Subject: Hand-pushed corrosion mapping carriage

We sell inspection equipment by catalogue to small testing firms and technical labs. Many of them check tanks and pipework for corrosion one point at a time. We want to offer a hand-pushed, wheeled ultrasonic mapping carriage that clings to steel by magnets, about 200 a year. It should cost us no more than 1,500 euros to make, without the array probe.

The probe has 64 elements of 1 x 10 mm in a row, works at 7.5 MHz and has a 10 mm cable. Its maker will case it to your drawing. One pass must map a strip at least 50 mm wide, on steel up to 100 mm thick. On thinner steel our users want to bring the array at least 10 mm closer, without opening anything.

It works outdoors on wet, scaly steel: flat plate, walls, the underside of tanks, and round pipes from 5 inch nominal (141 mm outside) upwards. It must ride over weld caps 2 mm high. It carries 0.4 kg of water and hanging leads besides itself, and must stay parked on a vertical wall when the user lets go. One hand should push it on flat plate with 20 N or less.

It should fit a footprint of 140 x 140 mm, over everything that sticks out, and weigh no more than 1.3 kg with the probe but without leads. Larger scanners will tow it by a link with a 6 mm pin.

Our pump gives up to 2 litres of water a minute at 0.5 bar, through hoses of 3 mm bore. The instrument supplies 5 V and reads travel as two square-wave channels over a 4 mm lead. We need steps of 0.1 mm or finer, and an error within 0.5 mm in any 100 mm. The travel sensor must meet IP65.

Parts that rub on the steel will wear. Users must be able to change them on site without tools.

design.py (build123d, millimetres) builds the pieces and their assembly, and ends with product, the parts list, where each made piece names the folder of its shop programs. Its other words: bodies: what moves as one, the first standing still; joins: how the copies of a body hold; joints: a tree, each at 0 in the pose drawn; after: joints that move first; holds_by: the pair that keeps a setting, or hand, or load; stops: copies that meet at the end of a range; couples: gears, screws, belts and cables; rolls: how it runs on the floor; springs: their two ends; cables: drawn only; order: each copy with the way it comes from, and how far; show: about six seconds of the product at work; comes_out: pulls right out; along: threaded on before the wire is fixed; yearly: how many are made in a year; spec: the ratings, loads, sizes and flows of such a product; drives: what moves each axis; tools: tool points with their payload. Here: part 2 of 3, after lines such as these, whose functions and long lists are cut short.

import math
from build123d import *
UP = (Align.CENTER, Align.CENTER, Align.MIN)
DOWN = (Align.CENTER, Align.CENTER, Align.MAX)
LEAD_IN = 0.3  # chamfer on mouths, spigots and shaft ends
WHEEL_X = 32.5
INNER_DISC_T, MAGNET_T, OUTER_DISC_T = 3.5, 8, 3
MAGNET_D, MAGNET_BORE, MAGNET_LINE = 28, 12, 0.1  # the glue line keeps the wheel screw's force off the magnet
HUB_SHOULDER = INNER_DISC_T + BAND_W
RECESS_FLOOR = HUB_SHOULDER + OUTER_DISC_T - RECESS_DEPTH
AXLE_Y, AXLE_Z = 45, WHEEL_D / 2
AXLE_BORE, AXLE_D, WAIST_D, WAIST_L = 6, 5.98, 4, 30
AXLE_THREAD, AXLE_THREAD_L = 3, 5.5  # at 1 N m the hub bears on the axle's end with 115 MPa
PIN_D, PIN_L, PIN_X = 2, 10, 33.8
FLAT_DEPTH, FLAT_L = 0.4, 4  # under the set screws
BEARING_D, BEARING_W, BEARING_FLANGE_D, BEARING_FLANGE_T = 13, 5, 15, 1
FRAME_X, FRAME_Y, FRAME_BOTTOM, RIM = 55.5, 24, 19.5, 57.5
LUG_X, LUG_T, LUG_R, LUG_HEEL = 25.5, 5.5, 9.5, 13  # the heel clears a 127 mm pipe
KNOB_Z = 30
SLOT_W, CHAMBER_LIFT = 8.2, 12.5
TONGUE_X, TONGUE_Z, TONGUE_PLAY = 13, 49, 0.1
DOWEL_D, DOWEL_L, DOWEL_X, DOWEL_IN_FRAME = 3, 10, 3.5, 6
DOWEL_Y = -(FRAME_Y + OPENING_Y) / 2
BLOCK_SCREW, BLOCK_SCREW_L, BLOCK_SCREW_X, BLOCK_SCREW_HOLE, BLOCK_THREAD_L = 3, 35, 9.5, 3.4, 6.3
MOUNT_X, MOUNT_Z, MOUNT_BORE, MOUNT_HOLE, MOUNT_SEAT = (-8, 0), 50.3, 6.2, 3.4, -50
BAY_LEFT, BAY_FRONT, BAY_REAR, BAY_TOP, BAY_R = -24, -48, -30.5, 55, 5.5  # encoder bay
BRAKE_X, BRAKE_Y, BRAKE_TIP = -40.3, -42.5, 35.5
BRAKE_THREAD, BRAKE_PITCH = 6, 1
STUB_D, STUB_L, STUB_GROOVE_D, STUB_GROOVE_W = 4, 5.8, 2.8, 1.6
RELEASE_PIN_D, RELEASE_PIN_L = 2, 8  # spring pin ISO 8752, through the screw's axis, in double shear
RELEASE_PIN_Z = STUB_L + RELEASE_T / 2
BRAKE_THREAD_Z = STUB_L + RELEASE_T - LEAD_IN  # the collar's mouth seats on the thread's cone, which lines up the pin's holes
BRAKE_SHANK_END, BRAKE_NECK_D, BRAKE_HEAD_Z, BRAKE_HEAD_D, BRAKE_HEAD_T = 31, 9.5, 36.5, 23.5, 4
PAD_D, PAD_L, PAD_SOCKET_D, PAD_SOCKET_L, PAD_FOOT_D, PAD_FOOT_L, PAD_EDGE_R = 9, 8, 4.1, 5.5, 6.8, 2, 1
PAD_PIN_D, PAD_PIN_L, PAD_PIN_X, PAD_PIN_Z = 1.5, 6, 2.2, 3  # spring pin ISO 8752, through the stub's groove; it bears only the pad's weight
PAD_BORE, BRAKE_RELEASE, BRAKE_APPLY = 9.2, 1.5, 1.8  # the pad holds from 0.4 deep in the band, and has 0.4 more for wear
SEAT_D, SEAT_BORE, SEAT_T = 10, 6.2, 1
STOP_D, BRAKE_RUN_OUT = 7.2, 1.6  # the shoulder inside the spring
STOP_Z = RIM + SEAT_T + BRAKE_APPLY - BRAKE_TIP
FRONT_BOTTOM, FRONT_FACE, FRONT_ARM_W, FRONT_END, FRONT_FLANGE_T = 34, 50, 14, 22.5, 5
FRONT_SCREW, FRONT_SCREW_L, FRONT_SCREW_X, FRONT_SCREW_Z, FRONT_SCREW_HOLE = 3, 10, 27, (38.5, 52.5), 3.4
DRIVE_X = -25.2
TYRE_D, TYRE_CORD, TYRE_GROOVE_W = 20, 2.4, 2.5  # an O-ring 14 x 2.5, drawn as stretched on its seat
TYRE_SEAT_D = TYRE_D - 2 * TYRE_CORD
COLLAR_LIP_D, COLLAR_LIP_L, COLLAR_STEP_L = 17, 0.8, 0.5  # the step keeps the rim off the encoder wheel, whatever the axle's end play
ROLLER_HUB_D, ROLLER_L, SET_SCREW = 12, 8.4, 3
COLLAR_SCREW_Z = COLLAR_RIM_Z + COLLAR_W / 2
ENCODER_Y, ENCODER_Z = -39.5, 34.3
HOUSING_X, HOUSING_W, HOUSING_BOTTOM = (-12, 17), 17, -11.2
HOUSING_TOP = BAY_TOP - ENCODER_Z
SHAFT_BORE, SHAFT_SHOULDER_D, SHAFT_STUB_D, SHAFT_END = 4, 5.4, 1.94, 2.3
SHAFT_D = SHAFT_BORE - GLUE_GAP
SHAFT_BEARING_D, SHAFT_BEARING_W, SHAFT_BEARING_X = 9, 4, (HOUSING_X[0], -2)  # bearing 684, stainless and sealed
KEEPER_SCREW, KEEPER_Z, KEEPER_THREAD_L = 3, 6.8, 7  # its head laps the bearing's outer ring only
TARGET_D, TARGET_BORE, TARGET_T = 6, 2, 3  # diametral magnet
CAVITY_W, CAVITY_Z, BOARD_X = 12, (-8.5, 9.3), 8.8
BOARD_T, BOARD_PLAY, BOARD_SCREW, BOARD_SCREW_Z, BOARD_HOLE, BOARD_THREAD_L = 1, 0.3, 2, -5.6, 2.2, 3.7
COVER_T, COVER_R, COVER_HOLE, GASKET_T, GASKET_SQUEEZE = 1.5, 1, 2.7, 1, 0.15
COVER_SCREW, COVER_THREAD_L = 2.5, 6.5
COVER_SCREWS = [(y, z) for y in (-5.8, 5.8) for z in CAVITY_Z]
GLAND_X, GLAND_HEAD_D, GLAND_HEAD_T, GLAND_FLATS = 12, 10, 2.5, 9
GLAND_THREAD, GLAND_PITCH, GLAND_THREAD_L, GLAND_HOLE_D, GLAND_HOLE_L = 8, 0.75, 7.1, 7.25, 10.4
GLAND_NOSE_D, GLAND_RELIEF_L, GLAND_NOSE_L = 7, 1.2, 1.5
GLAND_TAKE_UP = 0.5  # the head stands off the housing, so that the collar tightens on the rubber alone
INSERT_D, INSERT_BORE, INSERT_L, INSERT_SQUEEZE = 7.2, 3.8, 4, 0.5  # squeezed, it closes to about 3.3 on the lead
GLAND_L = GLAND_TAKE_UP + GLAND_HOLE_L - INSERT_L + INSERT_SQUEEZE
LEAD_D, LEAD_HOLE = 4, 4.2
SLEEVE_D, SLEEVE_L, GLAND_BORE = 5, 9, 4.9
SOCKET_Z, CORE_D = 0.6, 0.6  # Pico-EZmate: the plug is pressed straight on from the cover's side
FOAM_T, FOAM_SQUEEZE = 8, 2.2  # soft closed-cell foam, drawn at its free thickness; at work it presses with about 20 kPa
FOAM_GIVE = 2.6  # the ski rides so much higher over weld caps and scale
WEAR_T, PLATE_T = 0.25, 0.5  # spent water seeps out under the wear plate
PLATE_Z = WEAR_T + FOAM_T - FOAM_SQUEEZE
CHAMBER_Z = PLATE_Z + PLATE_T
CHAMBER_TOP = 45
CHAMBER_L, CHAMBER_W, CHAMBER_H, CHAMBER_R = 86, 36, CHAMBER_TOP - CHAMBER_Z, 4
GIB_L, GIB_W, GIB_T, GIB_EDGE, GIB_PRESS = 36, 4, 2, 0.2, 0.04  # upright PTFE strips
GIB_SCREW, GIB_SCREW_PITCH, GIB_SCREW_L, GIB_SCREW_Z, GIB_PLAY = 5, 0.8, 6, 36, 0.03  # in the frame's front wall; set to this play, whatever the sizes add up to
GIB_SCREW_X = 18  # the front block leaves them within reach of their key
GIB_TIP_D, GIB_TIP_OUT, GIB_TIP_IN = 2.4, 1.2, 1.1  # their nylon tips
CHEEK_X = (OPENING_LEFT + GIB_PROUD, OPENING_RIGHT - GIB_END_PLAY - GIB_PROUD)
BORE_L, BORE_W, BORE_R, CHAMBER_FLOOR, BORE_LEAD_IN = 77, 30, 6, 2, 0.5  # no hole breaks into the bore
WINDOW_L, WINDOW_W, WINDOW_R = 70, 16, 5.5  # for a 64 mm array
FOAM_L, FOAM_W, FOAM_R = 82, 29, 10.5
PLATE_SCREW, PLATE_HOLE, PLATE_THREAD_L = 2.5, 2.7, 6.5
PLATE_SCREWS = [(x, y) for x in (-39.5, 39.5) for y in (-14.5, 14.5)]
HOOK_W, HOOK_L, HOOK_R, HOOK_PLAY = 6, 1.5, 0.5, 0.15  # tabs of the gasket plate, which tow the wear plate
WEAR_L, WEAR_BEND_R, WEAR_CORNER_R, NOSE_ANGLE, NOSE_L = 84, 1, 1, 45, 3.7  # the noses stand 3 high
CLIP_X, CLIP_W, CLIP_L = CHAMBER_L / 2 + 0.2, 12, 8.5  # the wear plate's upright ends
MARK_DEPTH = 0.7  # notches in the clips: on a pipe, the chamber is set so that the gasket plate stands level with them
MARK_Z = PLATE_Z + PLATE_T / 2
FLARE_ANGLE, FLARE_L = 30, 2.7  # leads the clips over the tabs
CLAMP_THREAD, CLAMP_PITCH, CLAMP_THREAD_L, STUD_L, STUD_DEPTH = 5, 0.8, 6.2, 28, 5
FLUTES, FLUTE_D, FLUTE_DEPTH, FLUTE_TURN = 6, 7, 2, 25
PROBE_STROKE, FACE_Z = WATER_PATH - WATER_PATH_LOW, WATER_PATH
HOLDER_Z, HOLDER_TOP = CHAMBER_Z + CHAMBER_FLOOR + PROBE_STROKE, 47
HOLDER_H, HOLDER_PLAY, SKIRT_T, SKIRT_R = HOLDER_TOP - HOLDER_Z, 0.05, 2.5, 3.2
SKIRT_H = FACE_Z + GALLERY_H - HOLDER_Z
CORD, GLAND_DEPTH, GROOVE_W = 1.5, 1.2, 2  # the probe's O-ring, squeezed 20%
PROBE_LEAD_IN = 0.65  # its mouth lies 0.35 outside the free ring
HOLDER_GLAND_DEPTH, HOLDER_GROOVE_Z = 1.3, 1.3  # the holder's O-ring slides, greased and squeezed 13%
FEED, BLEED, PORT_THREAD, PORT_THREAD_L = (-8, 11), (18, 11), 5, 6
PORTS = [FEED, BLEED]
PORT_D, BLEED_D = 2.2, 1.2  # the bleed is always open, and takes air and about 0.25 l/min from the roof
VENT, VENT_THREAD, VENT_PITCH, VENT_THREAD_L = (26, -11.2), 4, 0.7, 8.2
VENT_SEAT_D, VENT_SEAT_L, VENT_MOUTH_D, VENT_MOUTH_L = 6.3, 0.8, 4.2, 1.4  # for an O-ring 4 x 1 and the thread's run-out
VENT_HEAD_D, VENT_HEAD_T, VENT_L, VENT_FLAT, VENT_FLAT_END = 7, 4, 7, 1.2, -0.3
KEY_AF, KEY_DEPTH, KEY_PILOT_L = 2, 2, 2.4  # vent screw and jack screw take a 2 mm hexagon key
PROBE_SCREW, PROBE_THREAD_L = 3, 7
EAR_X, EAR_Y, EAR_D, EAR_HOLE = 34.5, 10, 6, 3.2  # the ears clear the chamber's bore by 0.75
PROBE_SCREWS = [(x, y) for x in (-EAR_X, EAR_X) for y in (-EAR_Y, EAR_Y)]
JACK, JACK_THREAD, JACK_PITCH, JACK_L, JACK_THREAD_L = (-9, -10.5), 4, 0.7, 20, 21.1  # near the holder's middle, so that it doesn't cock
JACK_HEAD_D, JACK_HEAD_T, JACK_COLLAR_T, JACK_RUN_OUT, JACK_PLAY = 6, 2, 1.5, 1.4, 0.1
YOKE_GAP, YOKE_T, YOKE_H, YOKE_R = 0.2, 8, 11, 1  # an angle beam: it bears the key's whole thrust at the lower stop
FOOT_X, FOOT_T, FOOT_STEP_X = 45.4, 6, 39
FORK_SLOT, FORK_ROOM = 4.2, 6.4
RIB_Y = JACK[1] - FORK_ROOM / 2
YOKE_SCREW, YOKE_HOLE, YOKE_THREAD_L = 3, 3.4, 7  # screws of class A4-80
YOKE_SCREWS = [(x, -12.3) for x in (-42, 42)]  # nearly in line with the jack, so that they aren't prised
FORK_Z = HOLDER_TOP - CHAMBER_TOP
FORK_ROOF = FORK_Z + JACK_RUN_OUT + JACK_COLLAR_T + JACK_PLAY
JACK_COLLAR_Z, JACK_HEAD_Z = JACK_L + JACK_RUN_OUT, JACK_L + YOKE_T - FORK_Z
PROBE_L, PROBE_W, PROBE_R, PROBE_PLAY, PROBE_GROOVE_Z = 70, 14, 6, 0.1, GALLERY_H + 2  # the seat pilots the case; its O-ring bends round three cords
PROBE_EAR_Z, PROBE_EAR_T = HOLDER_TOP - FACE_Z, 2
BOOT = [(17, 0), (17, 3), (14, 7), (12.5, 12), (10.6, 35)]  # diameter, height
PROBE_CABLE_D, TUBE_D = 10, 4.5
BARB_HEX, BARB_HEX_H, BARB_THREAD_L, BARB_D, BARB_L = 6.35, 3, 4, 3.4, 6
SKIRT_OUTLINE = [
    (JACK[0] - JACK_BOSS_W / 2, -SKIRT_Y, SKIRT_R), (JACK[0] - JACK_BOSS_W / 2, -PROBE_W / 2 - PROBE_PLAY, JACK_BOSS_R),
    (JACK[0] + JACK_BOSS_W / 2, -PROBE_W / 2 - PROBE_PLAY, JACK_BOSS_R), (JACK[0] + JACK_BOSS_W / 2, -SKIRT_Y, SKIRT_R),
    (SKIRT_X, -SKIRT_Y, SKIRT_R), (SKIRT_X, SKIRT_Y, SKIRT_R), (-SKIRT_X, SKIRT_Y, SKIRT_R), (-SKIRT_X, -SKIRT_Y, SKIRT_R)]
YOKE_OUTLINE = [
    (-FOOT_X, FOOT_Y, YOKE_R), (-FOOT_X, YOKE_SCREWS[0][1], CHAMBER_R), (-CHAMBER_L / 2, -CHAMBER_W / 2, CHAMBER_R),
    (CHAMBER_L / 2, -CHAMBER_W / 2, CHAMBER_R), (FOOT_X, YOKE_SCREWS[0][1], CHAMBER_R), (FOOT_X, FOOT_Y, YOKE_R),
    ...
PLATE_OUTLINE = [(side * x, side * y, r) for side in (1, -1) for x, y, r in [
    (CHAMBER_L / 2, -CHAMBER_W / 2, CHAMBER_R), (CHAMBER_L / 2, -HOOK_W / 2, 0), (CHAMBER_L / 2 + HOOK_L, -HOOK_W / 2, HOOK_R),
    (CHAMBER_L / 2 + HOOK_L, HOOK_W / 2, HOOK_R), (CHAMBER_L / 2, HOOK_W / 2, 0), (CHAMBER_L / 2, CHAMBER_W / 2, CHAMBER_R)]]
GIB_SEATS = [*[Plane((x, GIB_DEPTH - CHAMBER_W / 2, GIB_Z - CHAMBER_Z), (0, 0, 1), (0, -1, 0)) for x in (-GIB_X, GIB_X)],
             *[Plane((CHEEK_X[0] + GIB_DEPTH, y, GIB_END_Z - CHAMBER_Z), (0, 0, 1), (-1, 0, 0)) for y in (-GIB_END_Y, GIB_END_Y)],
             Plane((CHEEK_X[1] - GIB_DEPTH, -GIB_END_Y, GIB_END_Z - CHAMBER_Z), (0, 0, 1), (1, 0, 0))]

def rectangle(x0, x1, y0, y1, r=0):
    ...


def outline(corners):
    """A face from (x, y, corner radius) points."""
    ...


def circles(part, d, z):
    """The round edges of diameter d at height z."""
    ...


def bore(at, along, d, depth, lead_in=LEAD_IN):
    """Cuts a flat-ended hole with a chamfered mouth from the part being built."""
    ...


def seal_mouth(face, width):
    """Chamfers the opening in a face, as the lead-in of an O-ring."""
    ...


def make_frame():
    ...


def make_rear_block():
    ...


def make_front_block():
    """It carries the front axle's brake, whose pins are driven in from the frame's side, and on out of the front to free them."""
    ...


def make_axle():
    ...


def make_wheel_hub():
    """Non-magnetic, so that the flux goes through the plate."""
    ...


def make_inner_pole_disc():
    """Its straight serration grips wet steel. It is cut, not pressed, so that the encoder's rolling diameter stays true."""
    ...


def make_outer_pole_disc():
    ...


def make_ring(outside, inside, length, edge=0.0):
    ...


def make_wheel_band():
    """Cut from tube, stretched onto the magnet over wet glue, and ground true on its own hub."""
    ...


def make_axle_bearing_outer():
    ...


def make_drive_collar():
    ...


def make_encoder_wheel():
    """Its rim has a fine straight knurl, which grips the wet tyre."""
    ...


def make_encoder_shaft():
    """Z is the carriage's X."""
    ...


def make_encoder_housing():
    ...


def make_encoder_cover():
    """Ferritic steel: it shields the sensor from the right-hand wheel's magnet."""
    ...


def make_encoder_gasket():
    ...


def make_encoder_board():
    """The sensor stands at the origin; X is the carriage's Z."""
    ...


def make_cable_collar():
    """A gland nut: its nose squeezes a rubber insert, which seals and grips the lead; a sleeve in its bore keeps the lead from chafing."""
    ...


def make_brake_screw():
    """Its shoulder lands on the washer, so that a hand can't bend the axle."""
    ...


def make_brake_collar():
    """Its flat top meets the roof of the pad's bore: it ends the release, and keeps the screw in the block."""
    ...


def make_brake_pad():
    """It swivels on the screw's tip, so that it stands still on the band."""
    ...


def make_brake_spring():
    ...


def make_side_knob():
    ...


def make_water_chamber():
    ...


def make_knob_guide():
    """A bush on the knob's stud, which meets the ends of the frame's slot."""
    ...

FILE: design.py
def make_chamber_guide():
    """A wear strip that slides on the inside of the frame."""
    with BuildPart() as guide:
        with BuildSketch():
            SlotOverall(GIB_L + GIB_PRESS, GIB_W + GIB_PRESS)
        extrude(amount=GIB_T)
        chamfer(guide.edges().group_by(Axis.Z)[-1], GIB_EDGE)
    return guide.part


def make_gasket_plate():
    with BuildPart() as plate:
        with BuildSketch():
            add(outline(PLATE_OUTLINE))
            RectangleRounded(WINDOW_L, WINDOW_W, WINDOW_R, mode=Mode.SUBTRACT)
            with Locations(*PLATE_SCREWS):
                Circle(PLATE_HOLE / 2, mode=Mode.SUBTRACT)
        extrude(amount=PLATE_T)
    return plate.part


def turned_up(flat, *bends):
    """Section of the wear plate: flat to each side of the middle, then bends, each as (angle, straight leg)."""
    faces = []
    for height in (0, WEAR_T):
        point, way, corners = Vector(flat, height), Vector(1, 0), []
        for angle, leg in bends:
            r = WEAR_BEND_R + (WEAR_T - height if angle > 0 else height)
            tangent = r * math.tan(math.radians(abs(angle)) / 2)
            point += way * tangent
            corners.append((point.X, point.Y, r))
            way = way.rotate(Axis.Z, angle)
            point += way * (tangent + leg)
        corners.append((point.X, point.Y, 0))
        faces.append([(-x, y, r) for x, y, r in corners[::-1]] + corners)
    return outline(faces[0] + faces[1][::-1])


def make_wear_plate():
    """It springs onto the gasket plate's tabs, and is changed with its foam."""
    with BuildPart() as plate:
        with BuildSketch(Plane.YZ):
            add(turned_up(FOAM_W / 2, (NOSE_ANGLE, NOSE_L)))
        extrude(amount=WEAR_L / 2, both=True)
        with BuildSketch(Plane.XZ):
            add(turned_up(CLIP_X - WEAR_BEND_R, (90, CLIP_L), (-FLARE_ANGLE, FLARE_L)))
        extrude(amount=CLIP_W / 2, both=True)
        across = [e for e in plate.edges() if abs(e.length - WEAR_T) < 1e-3]
        fillet([e for e in across if e.center().Z > WEAR_BEND_R + WEAR_T + 1e-3], WEAR_CORNER_R)
        with BuildSketch():
            RectangleRounded(WINDOW_L, WINDOW_W, WINDOW_R)
        extrude(amount=WEAR_T, mode=Mode.SUBTRACT)
        with Locations((0, 0, PLATE_Z - FOAM_GIVE)):  # the tabs ride up and down in these windows
            Box(2 * CHAMBER_L, HOOK_W + 2 * HOOK_PLAY, FOAM_GIVE + PLATE_T + FOAM_SQUEEZE, align=UP, mode=Mode.SUBTRACT)
        with BuildSketch(Plane.YZ):  # marks of the working squeeze
            with Locations((-CLIP_W / 2, MARK_Z), (CLIP_W / 2, MARK_Z)):
                RegularPolygon(MARK_DEPTH, 4)
        extrude(amount=CHAMBER_L, both=True, mode=Mode.SUBTRACT)
    return plate.part


def make_foam_gasket():
    with BuildPart() as foam:
        with BuildSketch():
            RectangleRounded(FOAM_L, FOAM_W, FOAM_R)
            RectangleRounded(WINDOW_L, WINDOW_W, WINDOW_R, mode=Mode.SUBTRACT)
        extrude(amount=FOAM_T)
    return foam.part


def bore_face(inset):
    """The chamber's bore, made smaller all round."""
    return outline(rectangle(-BORE_L / 2 + inset, BORE_L / 2 - inset, -BORE_W / 2 + inset, BORE_W / 2 - inset, BORE_R - inset))


def probe_face(outset):
    """The probe's case, made larger all round."""
    return outline(rectangle(-PROBE_L / 2 - outset, PROBE_L / 2 + outset, -PROBE_W / 2 - outset, PROBE_W / 2 + outset, PROBE_R + outset))


def make_probe_holder():
    """A piston in the chamber: its height sets the water path."""
    with BuildPart() as holder:
        extrude(bore_face(HOLDER_PLAY), amount=HOLDER_H)
        chamfer(holder.edges().group_by(Axis.Z)[0], LEAD_IN)
        with BuildSketch(Plane.XY.offset(HOLDER_GROOVE_Z)):
            add(bore_face(0))
            add(bore_face(HOLDER_GLAND_DEPTH), mode=Mode.SUBTRACT)
        extrude(amount=GROOVE_W, mode=Mode.SUBTRACT)
        extrude(outline(SKIRT_OUTLINE), amount=SKIRT_H, mode=Mode.SUBTRACT)
        extrude(probe_face(PROBE_PLAY), amount=HOLDER_H, mode=Mode.SUBTRACT)
        seal_mouth(holder.faces().sort_by(Axis.Z)[-1], PROBE_LEAD_IN)
        bore((*JACK, HOLDER_H), (0, 0, -1), JACK_THREAD, JACK_THREAD_L, 0)
        for x, y in PROBE_SCREWS:
            bore((x, y, HOLDER_H), (0, 0, -1), PROBE_SCREW, PROBE_THREAD_L, 0)
        for x, y in PORTS:
            bore((x, y, HOLDER_H), (0, 0, -1), PORT_THREAD, PORT_THREAD_L, 0)
        bore((*VENT, HOLDER_H), (0, 0, -1), VENT_THREAD, VENT_THREAD_L, 0)
        bore((*VENT, HOLDER_H), (0, 0, -1), VENT_SEAT_D, VENT_SEAT_L, 0)
        bore((*VENT, HOLDER_H), (0, 0, -1), VENT_MOUTH_D, VENT_MOUTH_L, 0)
        for at, d in ((FEED, PORT_D), (VENT, PORT_D), (BLEED, BLEED_D)):
            bore((*at, HOLDER_H), (0, 0, -1), d, HOLDER_H - SKIRT_H, 0)
    return holder.part


def make_long_o_ring(face):
    """An O-ring drawn into the shape of its groove."""
    path = face.wire()
    with BuildPart() as ring:
        with BuildSketch(Plane(path @ 0, z_dir=path % 0)):
            Circle(CORD / 2)
        sweep(path=path)
    return ring.part


def key_socket(top):
    bore((0, 0, top), (0, 0, -1), KEY_AF, KEY_PILOT_L, 0)
    hex_socket(top, KEY_AF, KEY_DEPTH)


def make_jack_screw():
    """Head and collar straddle the yoke's fork. A turn moves the probe 0.7, and the thread locks itself."""
    top = JACK_HEAD_Z + JACK_HEAD_T
    with BuildPart() as screw:
        Cylinder(JACK_THREAD / 2, top, align=UP)
        with Locations((0, 0, JACK_COLLAR_Z)):
            Cylinder(JACK_HEAD_D / 2, JACK_COLLAR_T, align=UP)
        with Locations((0, 0, JACK_HEAD_Z)):
            Cylinder(JACK_HEAD_D / 2, JACK_HEAD_T, align=UP)
        chamfer(circles(screw, JACK_HEAD_D, top), LEAD_IN)
        chamfer(circles(screw, JACK_THREAD, 0), 1.5 * LEAD_IN)
        key_socket(top)
    return screw.part


def make_jack_yoke():
    """It spans the chamber's rear wall and holds the jack screw; the holder goes in only this way round, and stops under the flange."""
    with BuildPart() as yoke:
        extrude(outline(YOKE_OUTLINE), amount=YOKE_H)
        extrude(bore_face(-YOKE_GAP), amount=FORK_Z, mode=Mode.SUBTRACT)
        with BuildSketch(Plane.XY.offset(YOKE_T)):  # down to the flange, beside the rib
            add(outline(rectangle(-FOOT_X, FOOT_X, RIB_Y, 0)))
        extrude(amount=YOKE_H, mode=Mode.SUBTRACT)
        with BuildSketch(Plane.XY.offset(FOOT_T)):  # down to the feet
            add(outline(rectangle(FOOT_STEP_X, CHAMBER_L, -CHAMBER_W, 0)))
            mirror(about=Plane.YZ)
        extrude(amount=YOKE_H, mode=Mode.SUBTRACT)
        for width, height in ((FORK_ROOM, FORK_ROOF), (FORK_SLOT, YOKE_T)):
            with BuildSketch():
                with Locations((JACK[0], JACK[1] / 2)):
                    SlotCenterToCenter(-JACK[1], width, rotation=90)
            extrude(amount=height, mode=Mode.SUBTRACT)
        with Locations(*YOKE_SCREWS):
            Hole(YOKE_HOLE / 2)
    return yoke.part


def make_vent_screw():
    """For a quick fill, or when the rear side is uppermost: backed off a turn, it lets air out along its flat and under its head."""
    with BuildPart() as screw:
        Cylinder(VENT_HEAD_D / 2, VENT_HEAD_T, align=UP)
        Cylinder(VENT_THREAD / 2, VENT_L, align=DOWN)
        chamfer(circles(screw, VENT_HEAD_D, VENT_HEAD_T), LEAD_IN)
        chamfer(circles(screw, VENT_THREAD, -VENT_L), 1.5 * LEAD_IN)
        with Locations((0, VENT_FLAT + VENT_THREAD / 2, VENT_FLAT_END)):
            Box(VENT_THREAD, VENT_THREAD, VENT_L, align=DOWN, mode=Mode.SUBTRACT)
        key_socket(VENT_HEAD_T)
    return screw.part


def make_array_probe():
    """Cased to this drawing by the probe's maker."""
    with BuildPart() as probe:
        extrude(probe_face(0), amount=PROBE_EAR_Z + PROBE_EAR_T)
        with BuildSketch(Plane.XY.offset(PROBE_GROOVE_Z)):
            add(probe_face(1))
            add(probe_face(PROBE_PLAY - GLAND_DEPTH), mode=Mode.SUBTRACT)
        extrude(amount=GROOVE_W, mode=Mode.SUBTRACT)
        with BuildSketch(Plane.XY.offset(PROBE_EAR_Z)):
            with Locations((-EAR_X, 0), (EAR_X, 0)):
                SlotCenterToCenter(2 * EAR_Y, EAR_D, rotation=90)
            Circle(BOOT[0][0] / 2)
            with Locations(*PROBE_SCREWS):
                Circle(EAR_HOLE / 2, mode=Mode.SUBTRACT)
        extrude(amount=PROBE_EAR_T)
    return probe.part


def make_probe_boot():
    side = [(d / 2, z) for d, z in BOOT]
    with BuildPart() as boot:
        with BuildSketch(Plane.XZ):
            with BuildLine():
                Polyline(side[3], side[4], (PROBE_CABLE_D / 2, side[4][1]), (PROBE_CABLE_D / 2, 0), side[0], side[1])
                ThreePointArc(*side[1:4])
            make_face()
        revolve(axis=Axis.Z)
    return boot.part


def make_hose_barb():
    with BuildPart() as barb:
        with BuildSketch():
            RegularPolygon(BARB_HEX / 2, 6, major_radius=False)
        extrude(amount=BARB_HEX_H)
        Cylinder(PORT_THREAD / 2, BARB_THREAD_L, align=DOWN)
        with Locations((0, 0, BARB_HEX_H), (0, 0, BARB_HEX_H + BARB_L / 2)):
            Cone(BARB_D / 2 + 0.2, BARB_D / 2 - 0.2, BARB_L / 2, align=UP)
        Hole(1.1)
    return barb.part


# ---- Standard parts

def hex_socket(z, across, depth):
    add(Solid.extrude(Plane.XY.offset(z) * Face(Wire.make_polygon(
        [Vector(across / math.sqrt(3), 0).rotate(Axis.Z, 60 * k) for k in range(6)])), (0, 0, -depth)), mode=Mode.SUBTRACT)


def make_cap_screw(d, length):
    """ISO 4762."""
    head, key = {2: (3.8, 1.5), 3: (5.5, 2.5)}[d]
    with BuildPart() as screw:
        Cylinder(head / 2, d, align=UP)
        Cylinder(d / 2, length, align=DOWN)
        chamfer(circles(screw, head, d) + circles(screw, d, -length), 0.1 * d)
        hex_socket(d, key, 0.55 * d)
    return screw.part


def make_button_screw(d, length):
    """ISO 7380."""
    head, high, key = {2.5: (4.7, 1.4, 1.5), 3: (5.7, 1.65, 2)}[d]
    with BuildPart() as screw:
        with BuildSketch(Plane.XZ):
            with BuildLine():
                Polyline((0.2 * head, high), (0, high), (0, -length), (0.38 * d, -length), (d / 2, 0.12 * d - length), (d / 2, 0), (head / 2, 0), (head / 2, 0.15 * high))
                RadiusArc((head / 2, 0.15 * high), (0.2 * head, high), -0.6 * head)
            make_face()
        revolve(axis=Axis.Z)
        hex_socket(high, key, 0.6 * high)
    return screw.part


def make_set_screw(d, length):
    """ISO 4026."""
    with BuildPart() as screw:
        Cylinder(d / 2, length, align=DOWN)
        chamfer(screw.edges().group_by(Axis.Z)[0], 0.12 * d)
        hex_socket(0, d / 2, 0.4 * d)
    return screw.part


def make_gib_screw():
    """The body of a set screw with a nylon tip; the tip ends at the origin."""
    with BuildPart() as screw:
        with Locations((0, 0, GIB_TIP_OUT)):
            Cylinder(GIB_SCREW / 2, GIB_SCREW_L - GIB_TIP_OUT, align=UP)
        chamfer(screw.edges().filter_by(GeomType.CIRCLE), 0.6 * GIB_SCREW_PITCH)
        bore((0, 0, GIB_TIP_OUT), (0, 0, 1), GIB_TIP_D, GIB_TIP_IN, 0)
        hex_socket(GIB_SCREW_L, GIB_SCREW / 2, 0.4 * GIB_SCREW)
    return screw.part


def make_gib_tip():
    with BuildPart() as tip:
        Cylinder(GIB_TIP_D / 2, GIB_TIP_OUT + GIB_TIP_IN, align=UP)
        chamfer(circles(tip, GIB_TIP_D, 0), GIB_EDGE)
    return tip.part


def make_dowel(d, length):
    """ISO 2338."""
    with BuildPart() as pin:
        Cylinder(d / 2, length, align=UP)
        chamfer(pin.edges().filter_by(GeomType.CIRCLE), 0.1 * d)
    return pin.part


def make_o_ring(inside, cord):
    with BuildPart() as ring:
        Torus((inside + cord) / 2, cord / 2)
    return ring.part


# ---- Places

def along_x(x, y, z, side=1, turn=0):
    """A piece's Z points along +X or -X."""
    return Location((x, y, z)) * Rot(turn, 0, 0) * Rot(0, 90 * side, 0)


WHEELS = [along_x(side * WHEEL_X, y, AXLE_Z, side) for y in (-AXLE_Y, AXLE_Y) for side in (-1, 1)]
BEARINGS = [w * Pos(Z=LUG_X + LUG_T + BEARING_FLANGE_T - BEARING_W - WHEEL_X) for w in WHEELS]
ENCODER = Pos(0, ENCODER_Y, ENCODER_Z)
COVER = ENCODER * Plane.YZ.offset(HOUSING_X[1]).location
NIP = math.degrees(math.atan2(ENCODER_Y + AXLE_Y, ENCODER_Z - AXLE_Z))  # the line of centres, from upright
COLLAR = along_x(DRIVE_X, -AXLE_Y, AXLE_Z)
SHAFT = along_x(0, ENCODER_Y, ENCODER_Z, turn=180)  # the set screw faces down
# Each magnet's marked north face, its own +Z, looks toward +X: outward in the right wheels, inward in the left ones.
# Their stray fields then nearly cancel across the angle sensor, and leave an error of 0.2 mm a turn; mirrored, it would be 0.7.
MAGNETS = [along_x(x, y, AXLE_Z) for y in (-AXLE_Y, AXLE_Y) for x in (-WHEEL_X - INNER_DISC_T - MAGNET_T, WHEEL_X + INNER_DISC_T)]
GIB_SCREWS = [Location((x, CHAMBER_W / 2 + GIB_PLAY, GIB_SCREW_Z), (-90, 0, 0)) for x in (-GIB_SCREW_X, GIB_SCREW_X)]
PROBE_TOP = HOLDER_TOP + PROBE_EAR_T
GLAND_Z = BAY_TOP + GLAND_TAKE_UP
JACK_TURNS = 360 * PROBE_STROKE / JACK_PITCH
BRAKE_TURN = 360 * BRAKE_APPLY / BRAKE_PITCH
BRAKES = [turn * Pos(BRAKE_X, BRAKE_Y, 0) for turn in (Location(), Rot(0, 0, 180))]  # rear left, front right
WASHER_T = 0.8

if __name__ == "__main__":
    axle, hub, inner_disc, outer_disc, band = make_axle(), make_wheel_hub(), make_inner_pole_disc(), make_outer_pole_disc(), make_wheel_band()
    magnet, washer = make_ring(MAGNET_D, MAGNET_BORE, MAGNET_T, LEAD_IN), make_ring(9, 3.2, WASHER_T)
    bearing_outer, bearing_inner = make_axle_bearing_outer(), make_ring(8.2, AXLE_BORE, BEARING_W)
    small_outer, small_inner = make_ring(SHAFT_BEARING_D, 5.9, SHAFT_BEARING_W), make_ring(5.6, SHAFT_BORE, SHAFT_BEARING_W)
    drive_pin, dowel, barb = make_dowel(PIN_D, PIN_L), make_dowel(DOWEL_D, DOWEL_L), make_hose_barb()
    wheel_screw, block_screw = make_button_screw(AXLE_THREAD, 8), make_cap_screw(BLOCK_SCREW, BLOCK_SCREW_L)
    cover_screw, plate_screw = make_button_screw(COVER_SCREW, 8), make_button_screw(PLATE_SCREW, 6)
    m3_screw, yoke_screw, gib = make_cap_screw(3, 8), make_cap_screw(YOKE_SCREW, 12), make_chamber_guide()
    gib_screw, gib_tip = make_gib_screw(), make_gib_tip()
    brake_screw, brake_collar, brake_pad, brake_spring = make_brake_screw(), make_brake_collar(), make_brake_pad(), make_brake_spring()
    collar_pin, pad_pin = make_ring(RELEASE_PIN_D, 1.2, RELEASE_PIN_L), make_ring(PAD_PIN_D, 0.9, PAD_PIN_L)
    spring_washer, front_screw = make_ring(SEAT_D, SEAT_BORE, SEAT_T, 0.15), make_cap_screw(FRONT_SCREW, FRONT_SCREW_L)
    assembly = Compound(children=[
        Location() * make_frame(),  # Frame-1
        Location() * make_rear_block(),  # Rear block-1
        Location() * make_front_block(),  # Front block-1
        *[Location((FRONT_SCREW_X, FRAME_Y + FRONT_FLANGE_T, z), (-90, 0, 0)) * front_screw for z in FRONT_SCREW_Z],  # Front block screw
        *[Pos(x, DOWEL_Y, TONGUE_Z - DOWEL_IN_FRAME) * dowel for x in (-DOWEL_X, DOWEL_X)],  # Block dowel
        *[Location((x, DOWEL_Y, FRAME_BOTTOM), (180, 0, 0)) * block_screw for x in (-BLOCK_SCREW_X, BLOCK_SCREW_X)],  # Block screw
        *[along_x(0, y, AXLE_Z) * axle for y in (-AXLE_Y, AXLE_Y)],  # Axle
        *[place * bearing_outer for place in BEARINGS],  # Axle bearing outer ring
        *[place * bearing_inner for place in BEARINGS],  # Axle bearing inner ring
        *[w * Location((-PIN_L / 2, 0, PIN_X - WHEEL_X), (0, 90, 0)) * drive_pin for w in WHEELS],  # Drive pin
        *[w * hub for w in WHEELS],  # Wheel hub
        *[w * inner_disc for w in WHEELS],  # Inner pole disc
        *[place * magnet for place in MAGNETS],  # Wheel magnet
        *[w * Pos(Z=INNER_DISC_T) * band for w in WHEELS],  # Wheel band
        *[w * Pos(Z=HUB_SHOULDER) * outer_disc for w in WHEELS],  # Outer pole disc
        *[w * Pos(Z=RECESS_FLOOR) * washer for w in WHEELS],  # Wheel washer
        *[w * Pos(Z=RECESS_FLOOR + WASHER_T) * wheel_screw for w in WHEELS],  # Wheel screw
        COLLAR * make_drive_collar(),  # Drive collar-1
        COLLAR * Location((FLAT_DEPTH - AXLE_D / 2 - 6, 0, COLLAR_SCREW_Z), (0, -90, 0)) * make_set_screw(SET_SCREW, 6),  # Collar set screw-1
        COLLAR * Pos(Z=COLLAR_LIP_L + TYRE_GROOVE_W / 2) * make_o_ring(TYRE_SEAT_D, TYRE_CORD),  # Drive tyre-1
        ENCODER * make_encoder_housing(),  # Encoder housing-1
        SHAFT * make_encoder_shaft(),  # Encoder shaft-1
        SHAFT * Pos(Z=DRIVE_X) * make_encoder_wheel(),  # Encoder wheel-1
        SHAFT * Location((FLAT_DEPTH - SHAFT_D / 2 - 4, 0, DRIVE_X + COLLAR_SCREW_Z), (0, -90, 0)) * make_set_screw(SET_SCREW, 4),  # Encoder set screw-1
        *[SHAFT * Pos(Z=x) * small_outer for x in SHAFT_BEARING_X],  # Encoder bearing outer ring
        *[SHAFT * Pos(Z=x) * small_inner for x in SHAFT_BEARING_X],  # Encoder bearing inner ring
        along_x(HOUSING_X[0], ENCODER_Y, ENCODER_Z + KEEPER_Z, -1) * make_button_screw(KEEPER_SCREW, 6),  # Bearing screw-1
        SHAFT * Pos(Z=SHAFT_END) * make_ring(TARGET_D, TARGET_BORE, TARGET_T, 0.2),  # Encoder magnet-1
        along_x(BOARD_X + BOARD_T, ENCODER_Y, ENCODER_Z, -1) * make_encoder_board(),  # Encoder board-1
        along_x(BOARD_X + BOARD_T, ENCODER_Y, ENCODER_Z + BOARD_SCREW_Z) * make_cap_screw(BOARD_SCREW, 4),  # Board screw-1
        COVER * make_encoder_gasket(),  # Encoder gasket-1
        COVER * Pos(Z=GASKET_T - GASKET_SQUEEZE) * make_encoder_cover(),  # Encoder cover-1
        *[COVER * Pos(y, z, GASKET_T - GASKET_SQUEEZE + COVER_T) * cover_screw for y, z in COVER_SCREWS],  # Cover screw
        Pos(GLAND_X, ENCODER_Y, BAY_TOP - GLAND_HOLE_L) * make_ring(INSERT_D, INSERT_BORE, INSERT_L),  # Lead seal-1
        Pos(GLAND_X, ENCODER_Y, GLAND_Z - GLAND_L + GLAND_NOSE_L) * make_ring(SLEEVE_D, LEAD_D, SLEEVE_L),  # Lead sleeve-1
        Pos(GLAND_X, ENCODER_Y, GLAND_Z) * make_cable_collar(),  # Cable collar-1
        *[Location((x, MOUNT_SEAT, MOUNT_Z), (90, 0, 0)) * m3_screw for x in MOUNT_X],  # Encoder screw
        *[place * Pos(Z=BRAKE_TIP) * brake_screw for place in BRAKES],  # Brake screw
        *[place * Pos(Z=BRAKE_TIP + STUB_L) * brake_collar for place in BRAKES],  # Brake collar
        *[place * Location((0, RELEASE_PIN_L / 2, BRAKE_TIP + RELEASE_PIN_Z), (90, 0, 0)) * collar_pin for place in BRAKES],  # Collar pin
        *[place * Pos(Z=BRAKE_TIP + PAD_SOCKET_L) * brake_pad for place in BRAKES],  # Brake pad
        *[place * Location((PAD_PIN_X, PAD_PIN_L / 2, BRAKE_TIP + PAD_PIN_Z), (90, 0, 0)) * pad_pin for place in BRAKES],  # Pad pin
        *[place * Pos(Z=RIM) * spring_washer for place in BRAKES],  # Spring washer
        *[place * Pos(Z=RIM + SEAT_T) * brake_spring for place in BRAKES],  # Brake spring
        Pos(Z=CHAMBER_Z) * make_water_chamber(),  # Water chamber-1
        Pos(Z=PLATE_Z) * make_gasket_plate(),  # Gasket plate-1
        Pos(Z=WEAR_T) * make_foam_gasket(),  # Foam gasket-1
        Location() * make_wear_plate(),  # Wear plate-1
        *[Location((x, y, PLATE_Z), (180, 0, 0)) * plate_screw for x, y in PLATE_SCREWS],  # Plate screw
        along_x(CHEEK_X[0], 0, KNOB_Z, -1) * make_knob_guide(),  # Knob guide-1
        *[Pos(Z=CHAMBER_Z) * seat.location * gib for seat in GIB_SEATS],  # Chamber guide
        *[place * gib_screw for place in GIB_SCREWS],  # Gib screw
        *[place * gib_tip for place in GIB_SCREWS],  # Gib screw tip
        along_x(-FRAME_X, 0, KNOB_Z, -1, 90 - FLUTE_TURN) * make_side_knob(),  # Side knob-1
        along_x(CHEEK_X[0] + STUD_DEPTH - STUD_L, 0, KNOB_Z, -1) * make_set_screw(CLAMP_THREAD, STUD_L),  # Knob screw-1
        Pos(Z=CHAMBER_TOP) * make_jack_yoke(),  # Jack yoke-1
        *[Pos(x, y, CHAMBER_TOP + FOOT_T) * yoke_screw for x, y in YOKE_SCREWS],  # Yoke screw
        Pos(*JACK, HOLDER_TOP - JACK_L) * make_jack_screw(),  # Jack screw-1
        Pos(Z=HOLDER_Z) * make_probe_holder(),  # Probe holder-1
        Pos(Z=HOLDER_Z + HOLDER_GROOVE_Z + GROOVE_W / 2) * make_long_o_ring(bore_face(HOLDER_GLAND_DEPTH - CORD / 2)),  # Holder seal-1
        Pos(Z=FACE_Z) * make_array_probe(),  # Array probe-1
        Pos(Z=PROBE_TOP) * make_probe_boot(),  # Probe boot-1

        Pos(Z=FACE_Z + PROBE_GROOVE_Z + GROOVE_W / 2) * make_long_o_ring(probe_face(PROBE_PLAY - GLAND_DEPTH + CORD / 2)),  # Probe seal-1
        *[Pos(x, y, PROBE_TOP) * m3_screw for x, y in PROBE_SCREWS],  # Probe screw
        *[Pos(x, y, HOLDER_TOP) * barb for x, y in PORTS],  # Hose barb
        Pos(*VENT, HOLDER_TOP - VENT_SEAT_L / 2) * make_o_ring(VENT_THREAD, 1),  # Vent seal-1
        Pos(*VENT, HOLDER_TOP) * make_vent_screw(),  # Vent screw-1
    ])


# ---- The product

def made(folder, material, finish, **more):
    return {"folder": folder, "material": material, "finish": finish, **more}


def thread(male, d, pitch, start, end):
    return {"male": male, "d": d, "pitch": pitch, "from": start, "to": end}


def copies(name, *numbers):
    return [f"{name}-{n}" for n in numbers]


def put(names, way, travel):
    return {"put": [names] if isinstance(names, str) else names, "from": way, "travel": travel}


ALU, STAINLESS, FERRITIC, ACETAL = "aluminium 6061-T6", "stainless steel 303", "stainless steel 430", "acetal (POM)"
SPRING_STRIP, STRONG_ALU = "stainless spring steel 301", "aluminium 7075-T6"
CHAMPAGNE, HARD_COAT, BRIGHT = "#a89e88 anodised aluminium", "#948b76 anodised aluminium", "stainless steel"
AXLE_BEARING = "flanged ball bearing F686-2RS 6 x 13 x 5, stainless, sealed"
NYLON_TIPPED = "set screw with nylon tip M5 x 6, socket 2.5, stainless"
PROBE = "phased-array ultrasonic probe 7.5 MHz, 64 elements of 1 x 10 mm, with moulded cable boot, cased to order"
WHEEL_PIECES = ["Axle bearing inner ring", "Drive pin", "Wheel hub", "Inner pole disc", "Wheel magnet", "Wheel band", "Outer pole disc", "Wheel washer", "Wheel screw"]
LEFT, RIGHT, ABOVE, BELOW, REAR, FRONT = [-1, 0, 0], [1, 0, 0], [0, 0, 1], [0, 0, -1], [0, -1, 0], [0, 1, 0]
SIDES = {1: LEFT, 2: RIGHT, 3: LEFT, 4: RIGHT}
GIBS = copies("Chamber guide", 1, 2, 3, 4, 5)
JACKET_END, PLUG_X = ENCODER_Z + CAVITY_Z[1] - 0.8, BOARD_X + BOARD_T + 0.8
BARB_MOUTH = HOLDER_TOP + BARB_HEX_H + BARB_L - 1
UMBILICAL_Z = 125  # the leads run on together to the instrument and the pump

product = {
    "name": "Magnetic-wheeled ultrasonic corrosion mapping carriage",
    "yearly": 200,
    "pieces": {
        "Frame": made("frame", ALU, CHAMPAGNE),
        "Rear block": made("rear_block", ALU, CHAMPAGNE),
        "Front block": made("front_block", ALU, CHAMPAGNE),
        "Axle": made("axle", STAINLESS, BRIGHT),
        "Wheel hub": made("wheel_hub", STAINLESS, BRIGHT),
        "Inner pole disc": made("inner_pole_disc", FERRITIC, BRIGHT),
        "Outer pole disc": made("outer_pole_disc", FERRITIC, BRIGHT),
        "Wheel band": made("wheel_band", "rubber NBR", "black rubber"),
        "Drive collar": made("drive_collar", STAINLESS, BRIGHT),
        "Encoder housing": made("encoder_housing", ALU, CHAMPAGNE, threads=[thread(False, GLAND_THREAD, GLAND_PITCH, [GLAND_X, 0, HOUSING_TOP], [GLAND_X, 0, HOUSING_TOP - GLAND_THREAD_L])]),
        "Encoder shaft": made("encoder_shaft", STAINLESS, BRIGHT),
        "Encoder wheel": made("encoder_wheel", "brass C360", "brass"),
        "Encoder board": made("encoder_board", "FR4", "green plastic"),
        "Encoder gasket": made("encoder_gasket", "rubber NBR", "black rubber"),
        "Encoder cover": made("encoder_cover", FERRITIC, BRIGHT),
        "Cable collar": made("cable_collar", STAINLESS, BRIGHT, threads=[thread(True, GLAND_THREAD, GLAND_PITCH, [0, 0, -GLAND_RELIEF_L], [0, 0, GLAND_NOSE_L - GLAND_L])]),
        "Brake screw": made("brake_screw", STAINLESS, BRIGHT, threads=[thread(True, BRAKE_THREAD, BRAKE_PITCH, [0, 0, BRAKE_THREAD_Z], [0, 0, STOP_Z - BRAKE_RUN_OUT])]),
        "Brake collar": made("brake_collar", STAINLESS, BRIGHT),
        "Brake pad": made("brake_pad", "brass C360", "brass"),
        "Brake spring": made("brake_spring", "stainless steel 304", BRIGHT),
        "Water chamber": made("water_chamber", ALU, HARD_COAT),
        "Knob guide": made("knob_guide", ACETAL, "black plastic"),
        "Chamber guide": made("chamber_guide", "PTFE", "white plastic"),
        "Gasket plate": made("gasket_plate", "stainless steel 304", BRIGHT),
        "Foam gasket": made("foam_gasket", "foam", "black foam"),
        "Wear plate": made("wear_plate", SPRING_STRIP, BRIGHT, flexible=True),
        "Side knob": made("side_knob", STAINLESS, BRIGHT),
        "Probe holder": made("probe_holder", ALU, HARD_COAT, threads=[thread(False, VENT_THREAD, VENT_PITCH, [*VENT, HOLDER_H - VENT_MOUTH_L], [*VENT, HOLDER_H - VENT_THREAD_L]),
                                                                      thread(False, JACK_THREAD, JACK_PITCH, [*JACK, HOLDER_H], [*JACK, HOLDER_H - JACK_THREAD_L])]),
        "Jack yoke": made("jack_yoke", STRONG_ALU, HARD_COAT),
        "Jack screw": made("jack_screw", STAINLESS, BRIGHT, threads=[thread(True, JACK_THREAD, JACK_PITCH, [0, 0, 0], [0, 0, JACK_L])]),
        "Vent screw": made("vent_screw", STAINLESS, BRIGHT, threads=[thread(True, VENT_THREAD, VENT_PITCH, [0, 0, -VENT_MOUTH_L], [0, 0, -VENT_L])]),
        "Axle bearing outer ring": {"bought": AXLE_BEARING, "material": "stainless steel", "finish": BRIGHT, "grams": 2.2},
        "Axle bearing inner ring": {"bought": AXLE_BEARING, "material": "stainless steel", "finish": BRIGHT, "grams": 0.8},
        "Encoder bearing outer ring": {"bought": "BEARING 684", "material": "stainless steel", "finish": BRIGHT},
        "Encoder bearing inner ring": {"bought": "BEARING 684", "material": "stainless steel", "finish": BRIGHT},
        "Wheel magnet": {"bought": "ring magnet 28 x 12 x 8, magnetised along, north face marked, bore +0.05/0, neodymium N42", "material": "neodymium magnet", "finish": "nickel", "grams": 30},
        "Encoder magnet": {"bought": "ring magnet 6 x 2 x 3, magnetised across, neodymium", "material": "neodymium magnet", "finish": "nickel", "grams": 0.57},
        "Wheel washer": {"bought": "large washer ISO7093 M3, 9 x 0.8, stainless", "material": "stainless steel", "finish": BRIGHT, "grams": 0.35},
        "Pad pin": {"bought": "slotted spring pin ISO 8752 1.5 x 6, stainless", "material": SPRING_STRIP, "finish": BRIGHT, "grams": 0.05},
        "Collar pin": {"bought": "slotted spring pin ISO 8752 2 x 8, stainless", "material": SPRING_STRIP, "finish": BRIGHT, "grams": 0.12},
        "Gib screw": {"bought": NYLON_TIPPED, "material": "stainless steel", "finish": BRIGHT, "grams": 0.47,
                      "threads": [thread(True, GIB_SCREW, GIB_SCREW_PITCH, [0, 0, GIB_TIP_OUT], [0, 0, GIB_SCREW_L])]},
        "Gib screw tip": {"bought": NYLON_TIPPED, "material": "pa66", "finish": "white nylon", "grams": 0.012},
        "Drive tyre": {"bought": "O-ring 14 x 2.5, NBR 70", "material": "rubber NBR", "finish": "black rubber", "grams": 0.3},
        "Array probe": {"bought": PROBE, "material": "stainless steel", "finish": "#6f695a stainless steel", "grams": 90},
        "Probe boot": {"bought": PROBE, "material": "rubber", "finish": "black rubber", "grams": 3},
        "Hose barb": {"bought": "hose barb fitting M5, hose 3 mm, straight, nickel-plated brass", "material": "brass", "finish": "nickel", "grams": 1.6,
                      "threads": [thread(True, PORT_THREAD, 0.8, [0, 0, 0], [0, 0, -BARB_THREAD_L])]},
        "Holder seal": {"bought": "O-ring 61 x 1.5, NBR 70", "material": "rubber NBR", "finish": "black rubber", "grams": 0.45},
        "Probe seal": {"bought": "O-ring 47 x 1.5, NBR 70", "material": "rubber NBR", "finish": "black rubber", "grams": 0.35},
        "Lead seal": {"bought": "gland sealing insert 3.8 x 7.2 x 4, NBR 60, for cable 3.6 to 4.2", "material": "rubber NBR", "finish": "black rubber", "grams": 0.15},
        "Lead sleeve": {"bought": "silicone sleeving 4 x 5, black, 9 long", "material": "silicone", "finish": "black rubber", "grams": 0.1},
        "Vent seal": {"bought": "ORING 4x1", "material": "rubber NBR"},
        "Spring washer": {"bought": "flat washer 6.2 x 10 x 1, stainless", "material": "stainless steel", "finish": BRIGHT, "grams": 0.4},
        "Encoder screw": {"bought": "ISO4762 M3x8", "material": "stainless steel", "finish": "blackened steel"},
        **{name: {"bought": size, "material": "stainless steel", "finish": BRIGHT} for name, size in {
            "Block dowel": "ISO2338 3x10", "Drive pin": "ISO2338 2x10", "Block screw": "ISO4762 M3x35", "Front block screw": "ISO4762 M3x10", "Wheel screw": "ISO7380 M3x8",
            "Bearing screw": "ISO7380 M3x6", "Collar set screw": "ISO4026 M3x6", "Encoder set screw": "ISO4026 M3x4", "Board screw": "ISO4762 M2x4",
            "Cover screw": "ISO7380 M2.5x8", "Plate screw": "ISO7380 M2.5x6", "Knob screw": "ISO4026 M5x28", "Probe screw": "ISO4762 M3x8",
            "Yoke screw": "ISO4762 M3x12"}.items()},
    },
    # The axle bearings' inner rings are a slip fit and turn with their axles only by friction
    "bodies": {
        "frame": ["Frame-1"],
        "rear axle": ["Axle-1", "Drive collar-1", "Collar set screw-1", "Drive tyre-1", *[c for p in WHEEL_PIECES for c in copies(p, 1, 2)]],
        "front axle": ["Axle-2", *[c for p in WHEEL_PIECES for c in copies(p, 3, 4)]],
        "encoder shaft": ["Encoder shaft-1", "Encoder wheel-1", "Encoder set screw-1", "Encoder magnet-1", *copies("Encoder bearing inner ring", 1, 2)],
        "brake screw": ["Brake screw-1", "Brake collar-1", "Collar pin-1"],
        "front brake screw": ["Brake screw-2", "Brake collar-2", "Collar pin-2"],
        "brake pad": ["Brake pad-1", "Pad pin-1"],
        "front brake pad": ["Brake pad-2", "Pad pin-2"],
        "chamber": ["Water chamber-1", "Gasket plate-1", *copies("Plate screw", 1, 2, 3, 4), "Knob screw-1", "Knob guide-1", *GIBS, "Jack yoke-1", *copies("Yoke screw", 1, 2)],
        "wear plate": ["Wear plate-1", "Foam gasket-1"],
        "side knob": ["Side knob-1"],
        "probe": ["Probe holder-1", "Holder seal-1", "Array probe-1", "Probe boot-1", "Probe seal-1", "Vent seal-1", *copies("Probe screw", 1, 2, 3, 4), *copies("Hose barb", 1, 2)],
        "jack screw": ["Jack screw-1"],
        "vent screw": ["Vent screw-1"],
    },
    # Wheel screws, set screws, gib screws and block screws go in with removable thread locker; they are listed as plain threads
    "joins": [
        *[[f"Block dowel-{n}", "Frame-1", "press"] for n in (1, 2)],  # m6 pins, drawn at their nominal size, as are the drive pins
        *[[f"Axle bearing outer ring-{n}", "Frame-1", "press"] for n in SIDES],
        *[[f"Drive pin-{n}", f"Axle-{(n + 1) // 2}", "press"] for n in SIDES],
        *[[f"{disc} pole disc-{n}", f"Wheel hub-{n}", "glue"] for n in SIDES for disc in ("Inner", "Outer")],
        *[[f"Wheel magnet-{n}", f"Wheel hub-{n}", "glue"] for n in SIDES],
        *[[f"Wheel band-{n}", f"Wheel magnet-{n}", "glue"] for n in SIDES],
        ["Drive tyre-1", "Drive collar-1", "press"],  # stretched 7% onto its seat
        *[[f"Encoder bearing inner ring-{n}", "Encoder shaft-1", "glue"] for n in (1, 2)],
        *[[f"Encoder bearing outer ring-{n}", "Encoder housing-1", "glue"] for n in (1, 2)],
        ["Lead sleeve-1", "Cable collar-1", "press"],
        ["Encoder magnet-1", "Encoder shaft-1", "glue"],
        *[[f"Pad pin-{n}", f"Brake pad-{n}", "press"] for n in (1, 2)],
        *[[f"Collar pin-{n}", f"{piece}-{n}", "press"] for n in (1, 2) for piece in ("Brake screw", "Brake collar")],
        *[[gib, "Water chamber-1", "press"] for gib in GIBS],
        ["Knob screw-1", "Water chamber-1", "glue"],  # removable thread locker: a 2.5 key takes the stud out, and the chamber lifts from the frame
        *[[f"Hose barb-{n}", "Probe holder-1", "glue"] for n in (1, 2)],  # thread sealant
        ["Foam gasket-1", "Wear plate-1", "glue"],
    ],
    "joints": [
        {"name": "rear axle", "type": "hinge", "on": "frame", "moves": "rear axle", "at": [0, -AXLE_Y, AXLE_Z], "axis": RIGHT},
        {"name": "front axle", "type": "hinge", "on": "frame", "moves": "front axle", "at": [0, AXLE_Y, AXLE_Z], "axis": RIGHT},
        {"name": "encoder", "type": "hinge", "on": "frame", "moves": "encoder shaft", "at": [0, ENCODER_Y, ENCODER_Z], "axis": RIGHT},
        {"name": "brake", "type": "screw", "on": "frame", "moves": "brake screw", "at": [BRAKE_X, BRAKE_Y, RIM], "axis": BELOW, "pitch": BRAKE_PITCH,
         "range": [-360 * BRAKE_RELEASE / BRAKE_PITCH, BRAKE_TURN]},
        {"name": "pad swivel", "type": "hinge", "on": "brake screw", "moves": "brake pad", "at": [BRAKE_X, BRAKE_Y, BRAKE_TIP], "axis": BELOW},
        {"name": "front brake", "type": "screw", "on": "frame", "moves": "front brake screw", "at": [-BRAKE_X, -BRAKE_Y, RIM], "axis": BELOW, "pitch": BRAKE_PITCH,
         "range": [-360 * BRAKE_RELEASE / BRAKE_PITCH, BRAKE_TURN]},
        {"name": "front pad swivel", "type": "hinge", "on": "front brake screw", "moves": "front brake pad", "at": [-BRAKE_X, -BRAKE_Y, BRAKE_TIP], "axis": BELOW},
        {"name": "chamber height", "type": "slide", "on": "frame", "moves": "chamber", "at": [0, 0, KNOB_Z], "axis": ABOVE, "range": [0, CHAMBER_LIFT],
         "after": {"side knob": 180}, "holds_by": ["Side knob-1", "Frame-1"]},
        {"name": "foam squeeze", "type": "slide", "on": "chamber", "moves": "wear plate", "at": [0, 0, PLATE_Z], "axis": ABOVE, "range": [-FOAM_SQUEEZE, FOAM_GIVE],
         "after": {"side knob": 180, "chamber height": FOAM_SQUEEZE}},
        {"name": "side knob", "type": "screw", "on": "chamber", "moves": "side knob", "at": [-FRAME_X, 0, KNOB_Z], "axis": LEFT, "pitch": CLAMP_PITCH,
         "range": [0, 18 * 360], "comes_out": True},
        {"name": "probe height", "type": "slide", "on": "chamber", "moves": "probe", "at": [0, 0, FACE_Z], "axis": ABOVE, "range": [-PROBE_STROKE, 0]},
        {"name": "probe jack", "type": "hinge", "on": "chamber", "moves": "jack screw", "at": [*JACK, CHAMBER_TOP + YOKE_T], "axis": ABOVE, "range": [0, JACK_TURNS]},
        {"name": "vent", "type": "screw", "on": "probe", "moves": "vent screw", "at": [*VENT, HOLDER_TOP], "axis": ABOVE, "pitch": VENT_PITCH,
         "range": [0, 10 * 360], "comes_out": True},
    ],
    "stops": [
        {"joint": "chamber height", "at": CHAMBER_LIFT, "between": ["Knob guide-1", "Frame-1"]},
        {"joint": "chamber height", "at": 0, "between": ["Knob guide-1", "Frame-1"]},
        {"joint": "foam squeeze", "at": -FOAM_SQUEEZE, "between": ["Wear plate-1", "Gasket plate-1"]},
        {"joint": "foam squeeze", "at": FOAM_GIVE, "between": ["Wear plate-1", "Gasket plate-1"]},
        {"joint": "probe height", "at": 0, "between": ["Probe holder-1", "Jack yoke-1"]},
        {"joint": "probe height", "at": -PROBE_STROKE, "between": ["Probe holder-1", "Water chamber-1"]},
        {"joint": "brake", "at": -360 * BRAKE_RELEASE / BRAKE_PITCH, "between": ["Brake collar-1", "Rear block-1"]},
        {"joint": "brake", "at": BRAKE_TURN, "between": ["Brake screw-1", "Spring washer-1"]},
        {"joint": "front brake", "at": -360 * BRAKE_RELEASE / BRAKE_PITCH, "between": ["Brake collar-2", "Front block-1"]},
        {"joint": "front brake", "at": BRAKE_TURN, "between": ["Brake screw-2", "Spring washer-2"]},
    ],
    "couples": [{"follows": "encoder", "drive": "rear axle", "between": ["Encoder wheel-1", "Drive tyre-1"], "friction": True},
                {"follows": "probe height", "drive": "probe jack", "ratio": -JACK_PITCH / 360, "between": ["Probe holder-1", "Jack screw-1"]}],
    "rolls": {"along": [0, 1, 0], "wheels": [["rear axle", *copies("Wheel band", 1, 2)], ["front axle", *copies("Wheel band", 3, 4)]]},
    "springs": [{"copy": "Brake spring-1", "from": ["frame", [BRAKE_X, BRAKE_Y, RIM + SEAT_T]], "to": ["brake screw", [BRAKE_X, BRAKE_Y, BRAKE_TIP + BRAKE_SHANK_END]]},
                {"copy": "Brake spring-2", "from": ["frame", [-BRAKE_X, -BRAKE_Y, RIM + SEAT_T]], "to": ["front brake screw", [-BRAKE_X, -BRAKE_Y, BRAKE_TIP + BRAKE_SHANK_END]]},
                {"copy": "Foam gasket-1", "from": ["wear plate", [0, 0, WEAR_T]], "to": ["chamber", [0, 0, PLATE_Z]]}],
    "drives": [],
    "tools": [{"on": "Array probe-1", "at": [0, 0, FACE_Z], "payload_kg": 0.4}],  # water and hanging cable, put at the probe's face
    # The carriage is pushed or towed: it has no motor and so no stop circuit.
    # +5 V, 15 mA, from the instrument: encoder lead, J1, angle sensor U1; channels A and B return by the same lead.
    # The sensor is ordered set to 1024 pulses: 4096 counts a turn, a tyre of 20 on a wheel of 19.2, and 31.8 mm discs give about 42 counts a millimetre; it is calibrated over a measured length.
    # The instrument pulses the 64 elements through the probe cable. A pump feeds the left tube with 0.5 to 2 l/min of water; the right one leads air and bleed water back.
    "cables": [
        {"d": PROBE_CABLE_D, "finish": "black rubber", "through": [["probe", [0, 0, PROBE_TOP], ABOVE], ["probe", [0, 0, UMBILICAL_Z], ABOVE]]},
        {"d": LEAD_D, "finish": "#303032 rubber", "through": [
            ["frame", [GLAND_X, ENCODER_Y, JACKET_END], ABOVE], ["frame", [GLAND_X, ENCODER_Y, 59], ABOVE], ["frame", [8, -34, 70.5], [-0.35, 0.6, 0.72]],
            ["probe", [2.5, -14, 85], [-0.12, 0.7, 0.7]], ["probe", [0.5, -7.2, 104], ABOVE], ["probe", [0.5, -7.2, UMBILICAL_Z], ABOVE]]},
        {"d": CORE_D, "finish": "red plastic", "through": [
            ["frame", [PLUG_X, ENCODER_Y, ENCODER_Z + SOCKET_Z + 2], ABOVE], ["frame", [GLAND_X, ENCODER_Y, JACKET_END], ABOVE]]},
        {"d": TUBE_D, "finish": "#d8cdb4 plastic", "through": [
            ["probe", [*PORTS[0], HOLDER_TOP + BARB_HEX_H], ABOVE], ["probe", [*PORTS[0], 57], ABOVE], ["probe", [-3.8, 10.5, 67.5], [0.6, -0.05, 0.8]],
            ["probe", [0.5, 9, 82], [0, -0.1, 1]], ["probe", [0.5, 7.4, 104], ABOVE], ["probe", [0.5, 7.4, UMBILICAL_Z], ABOVE]]},
        {"d": TUBE_D, "finish": "#d8cdb4 plastic", "through": [
            ["probe", [*PORTS[1], HOLDER_TOP + BARB_HEX_H], ABOVE], ["probe", [*PORTS[1], 57], ABOVE], ["probe", [19.5, 10, 69], [-0.1, -0.05, 1]],
            ["probe", [10.5, 7.5, 85], [-0.5, -0.15, 0.85]], ["probe", [5, 5.5, 104], ABOVE], ["probe", [5, 5.5, UMBILICAL_Z], ABOVE]]},
    ],
    # The lead is threaded through sleeve, collar, insert and housing, takes its plug outside, and is plugged on before the cover goes on; cables have no step of their own
    "order": [
        {"put": ["Frame-1"]},
        put(copies("Block dowel", 1, 2), ABOVE, 12),
        *[put([f"Axle bearing outer ring-{n}", f"Axle bearing inner ring-{n}"], side, 20) for n, side in SIDES.items()],
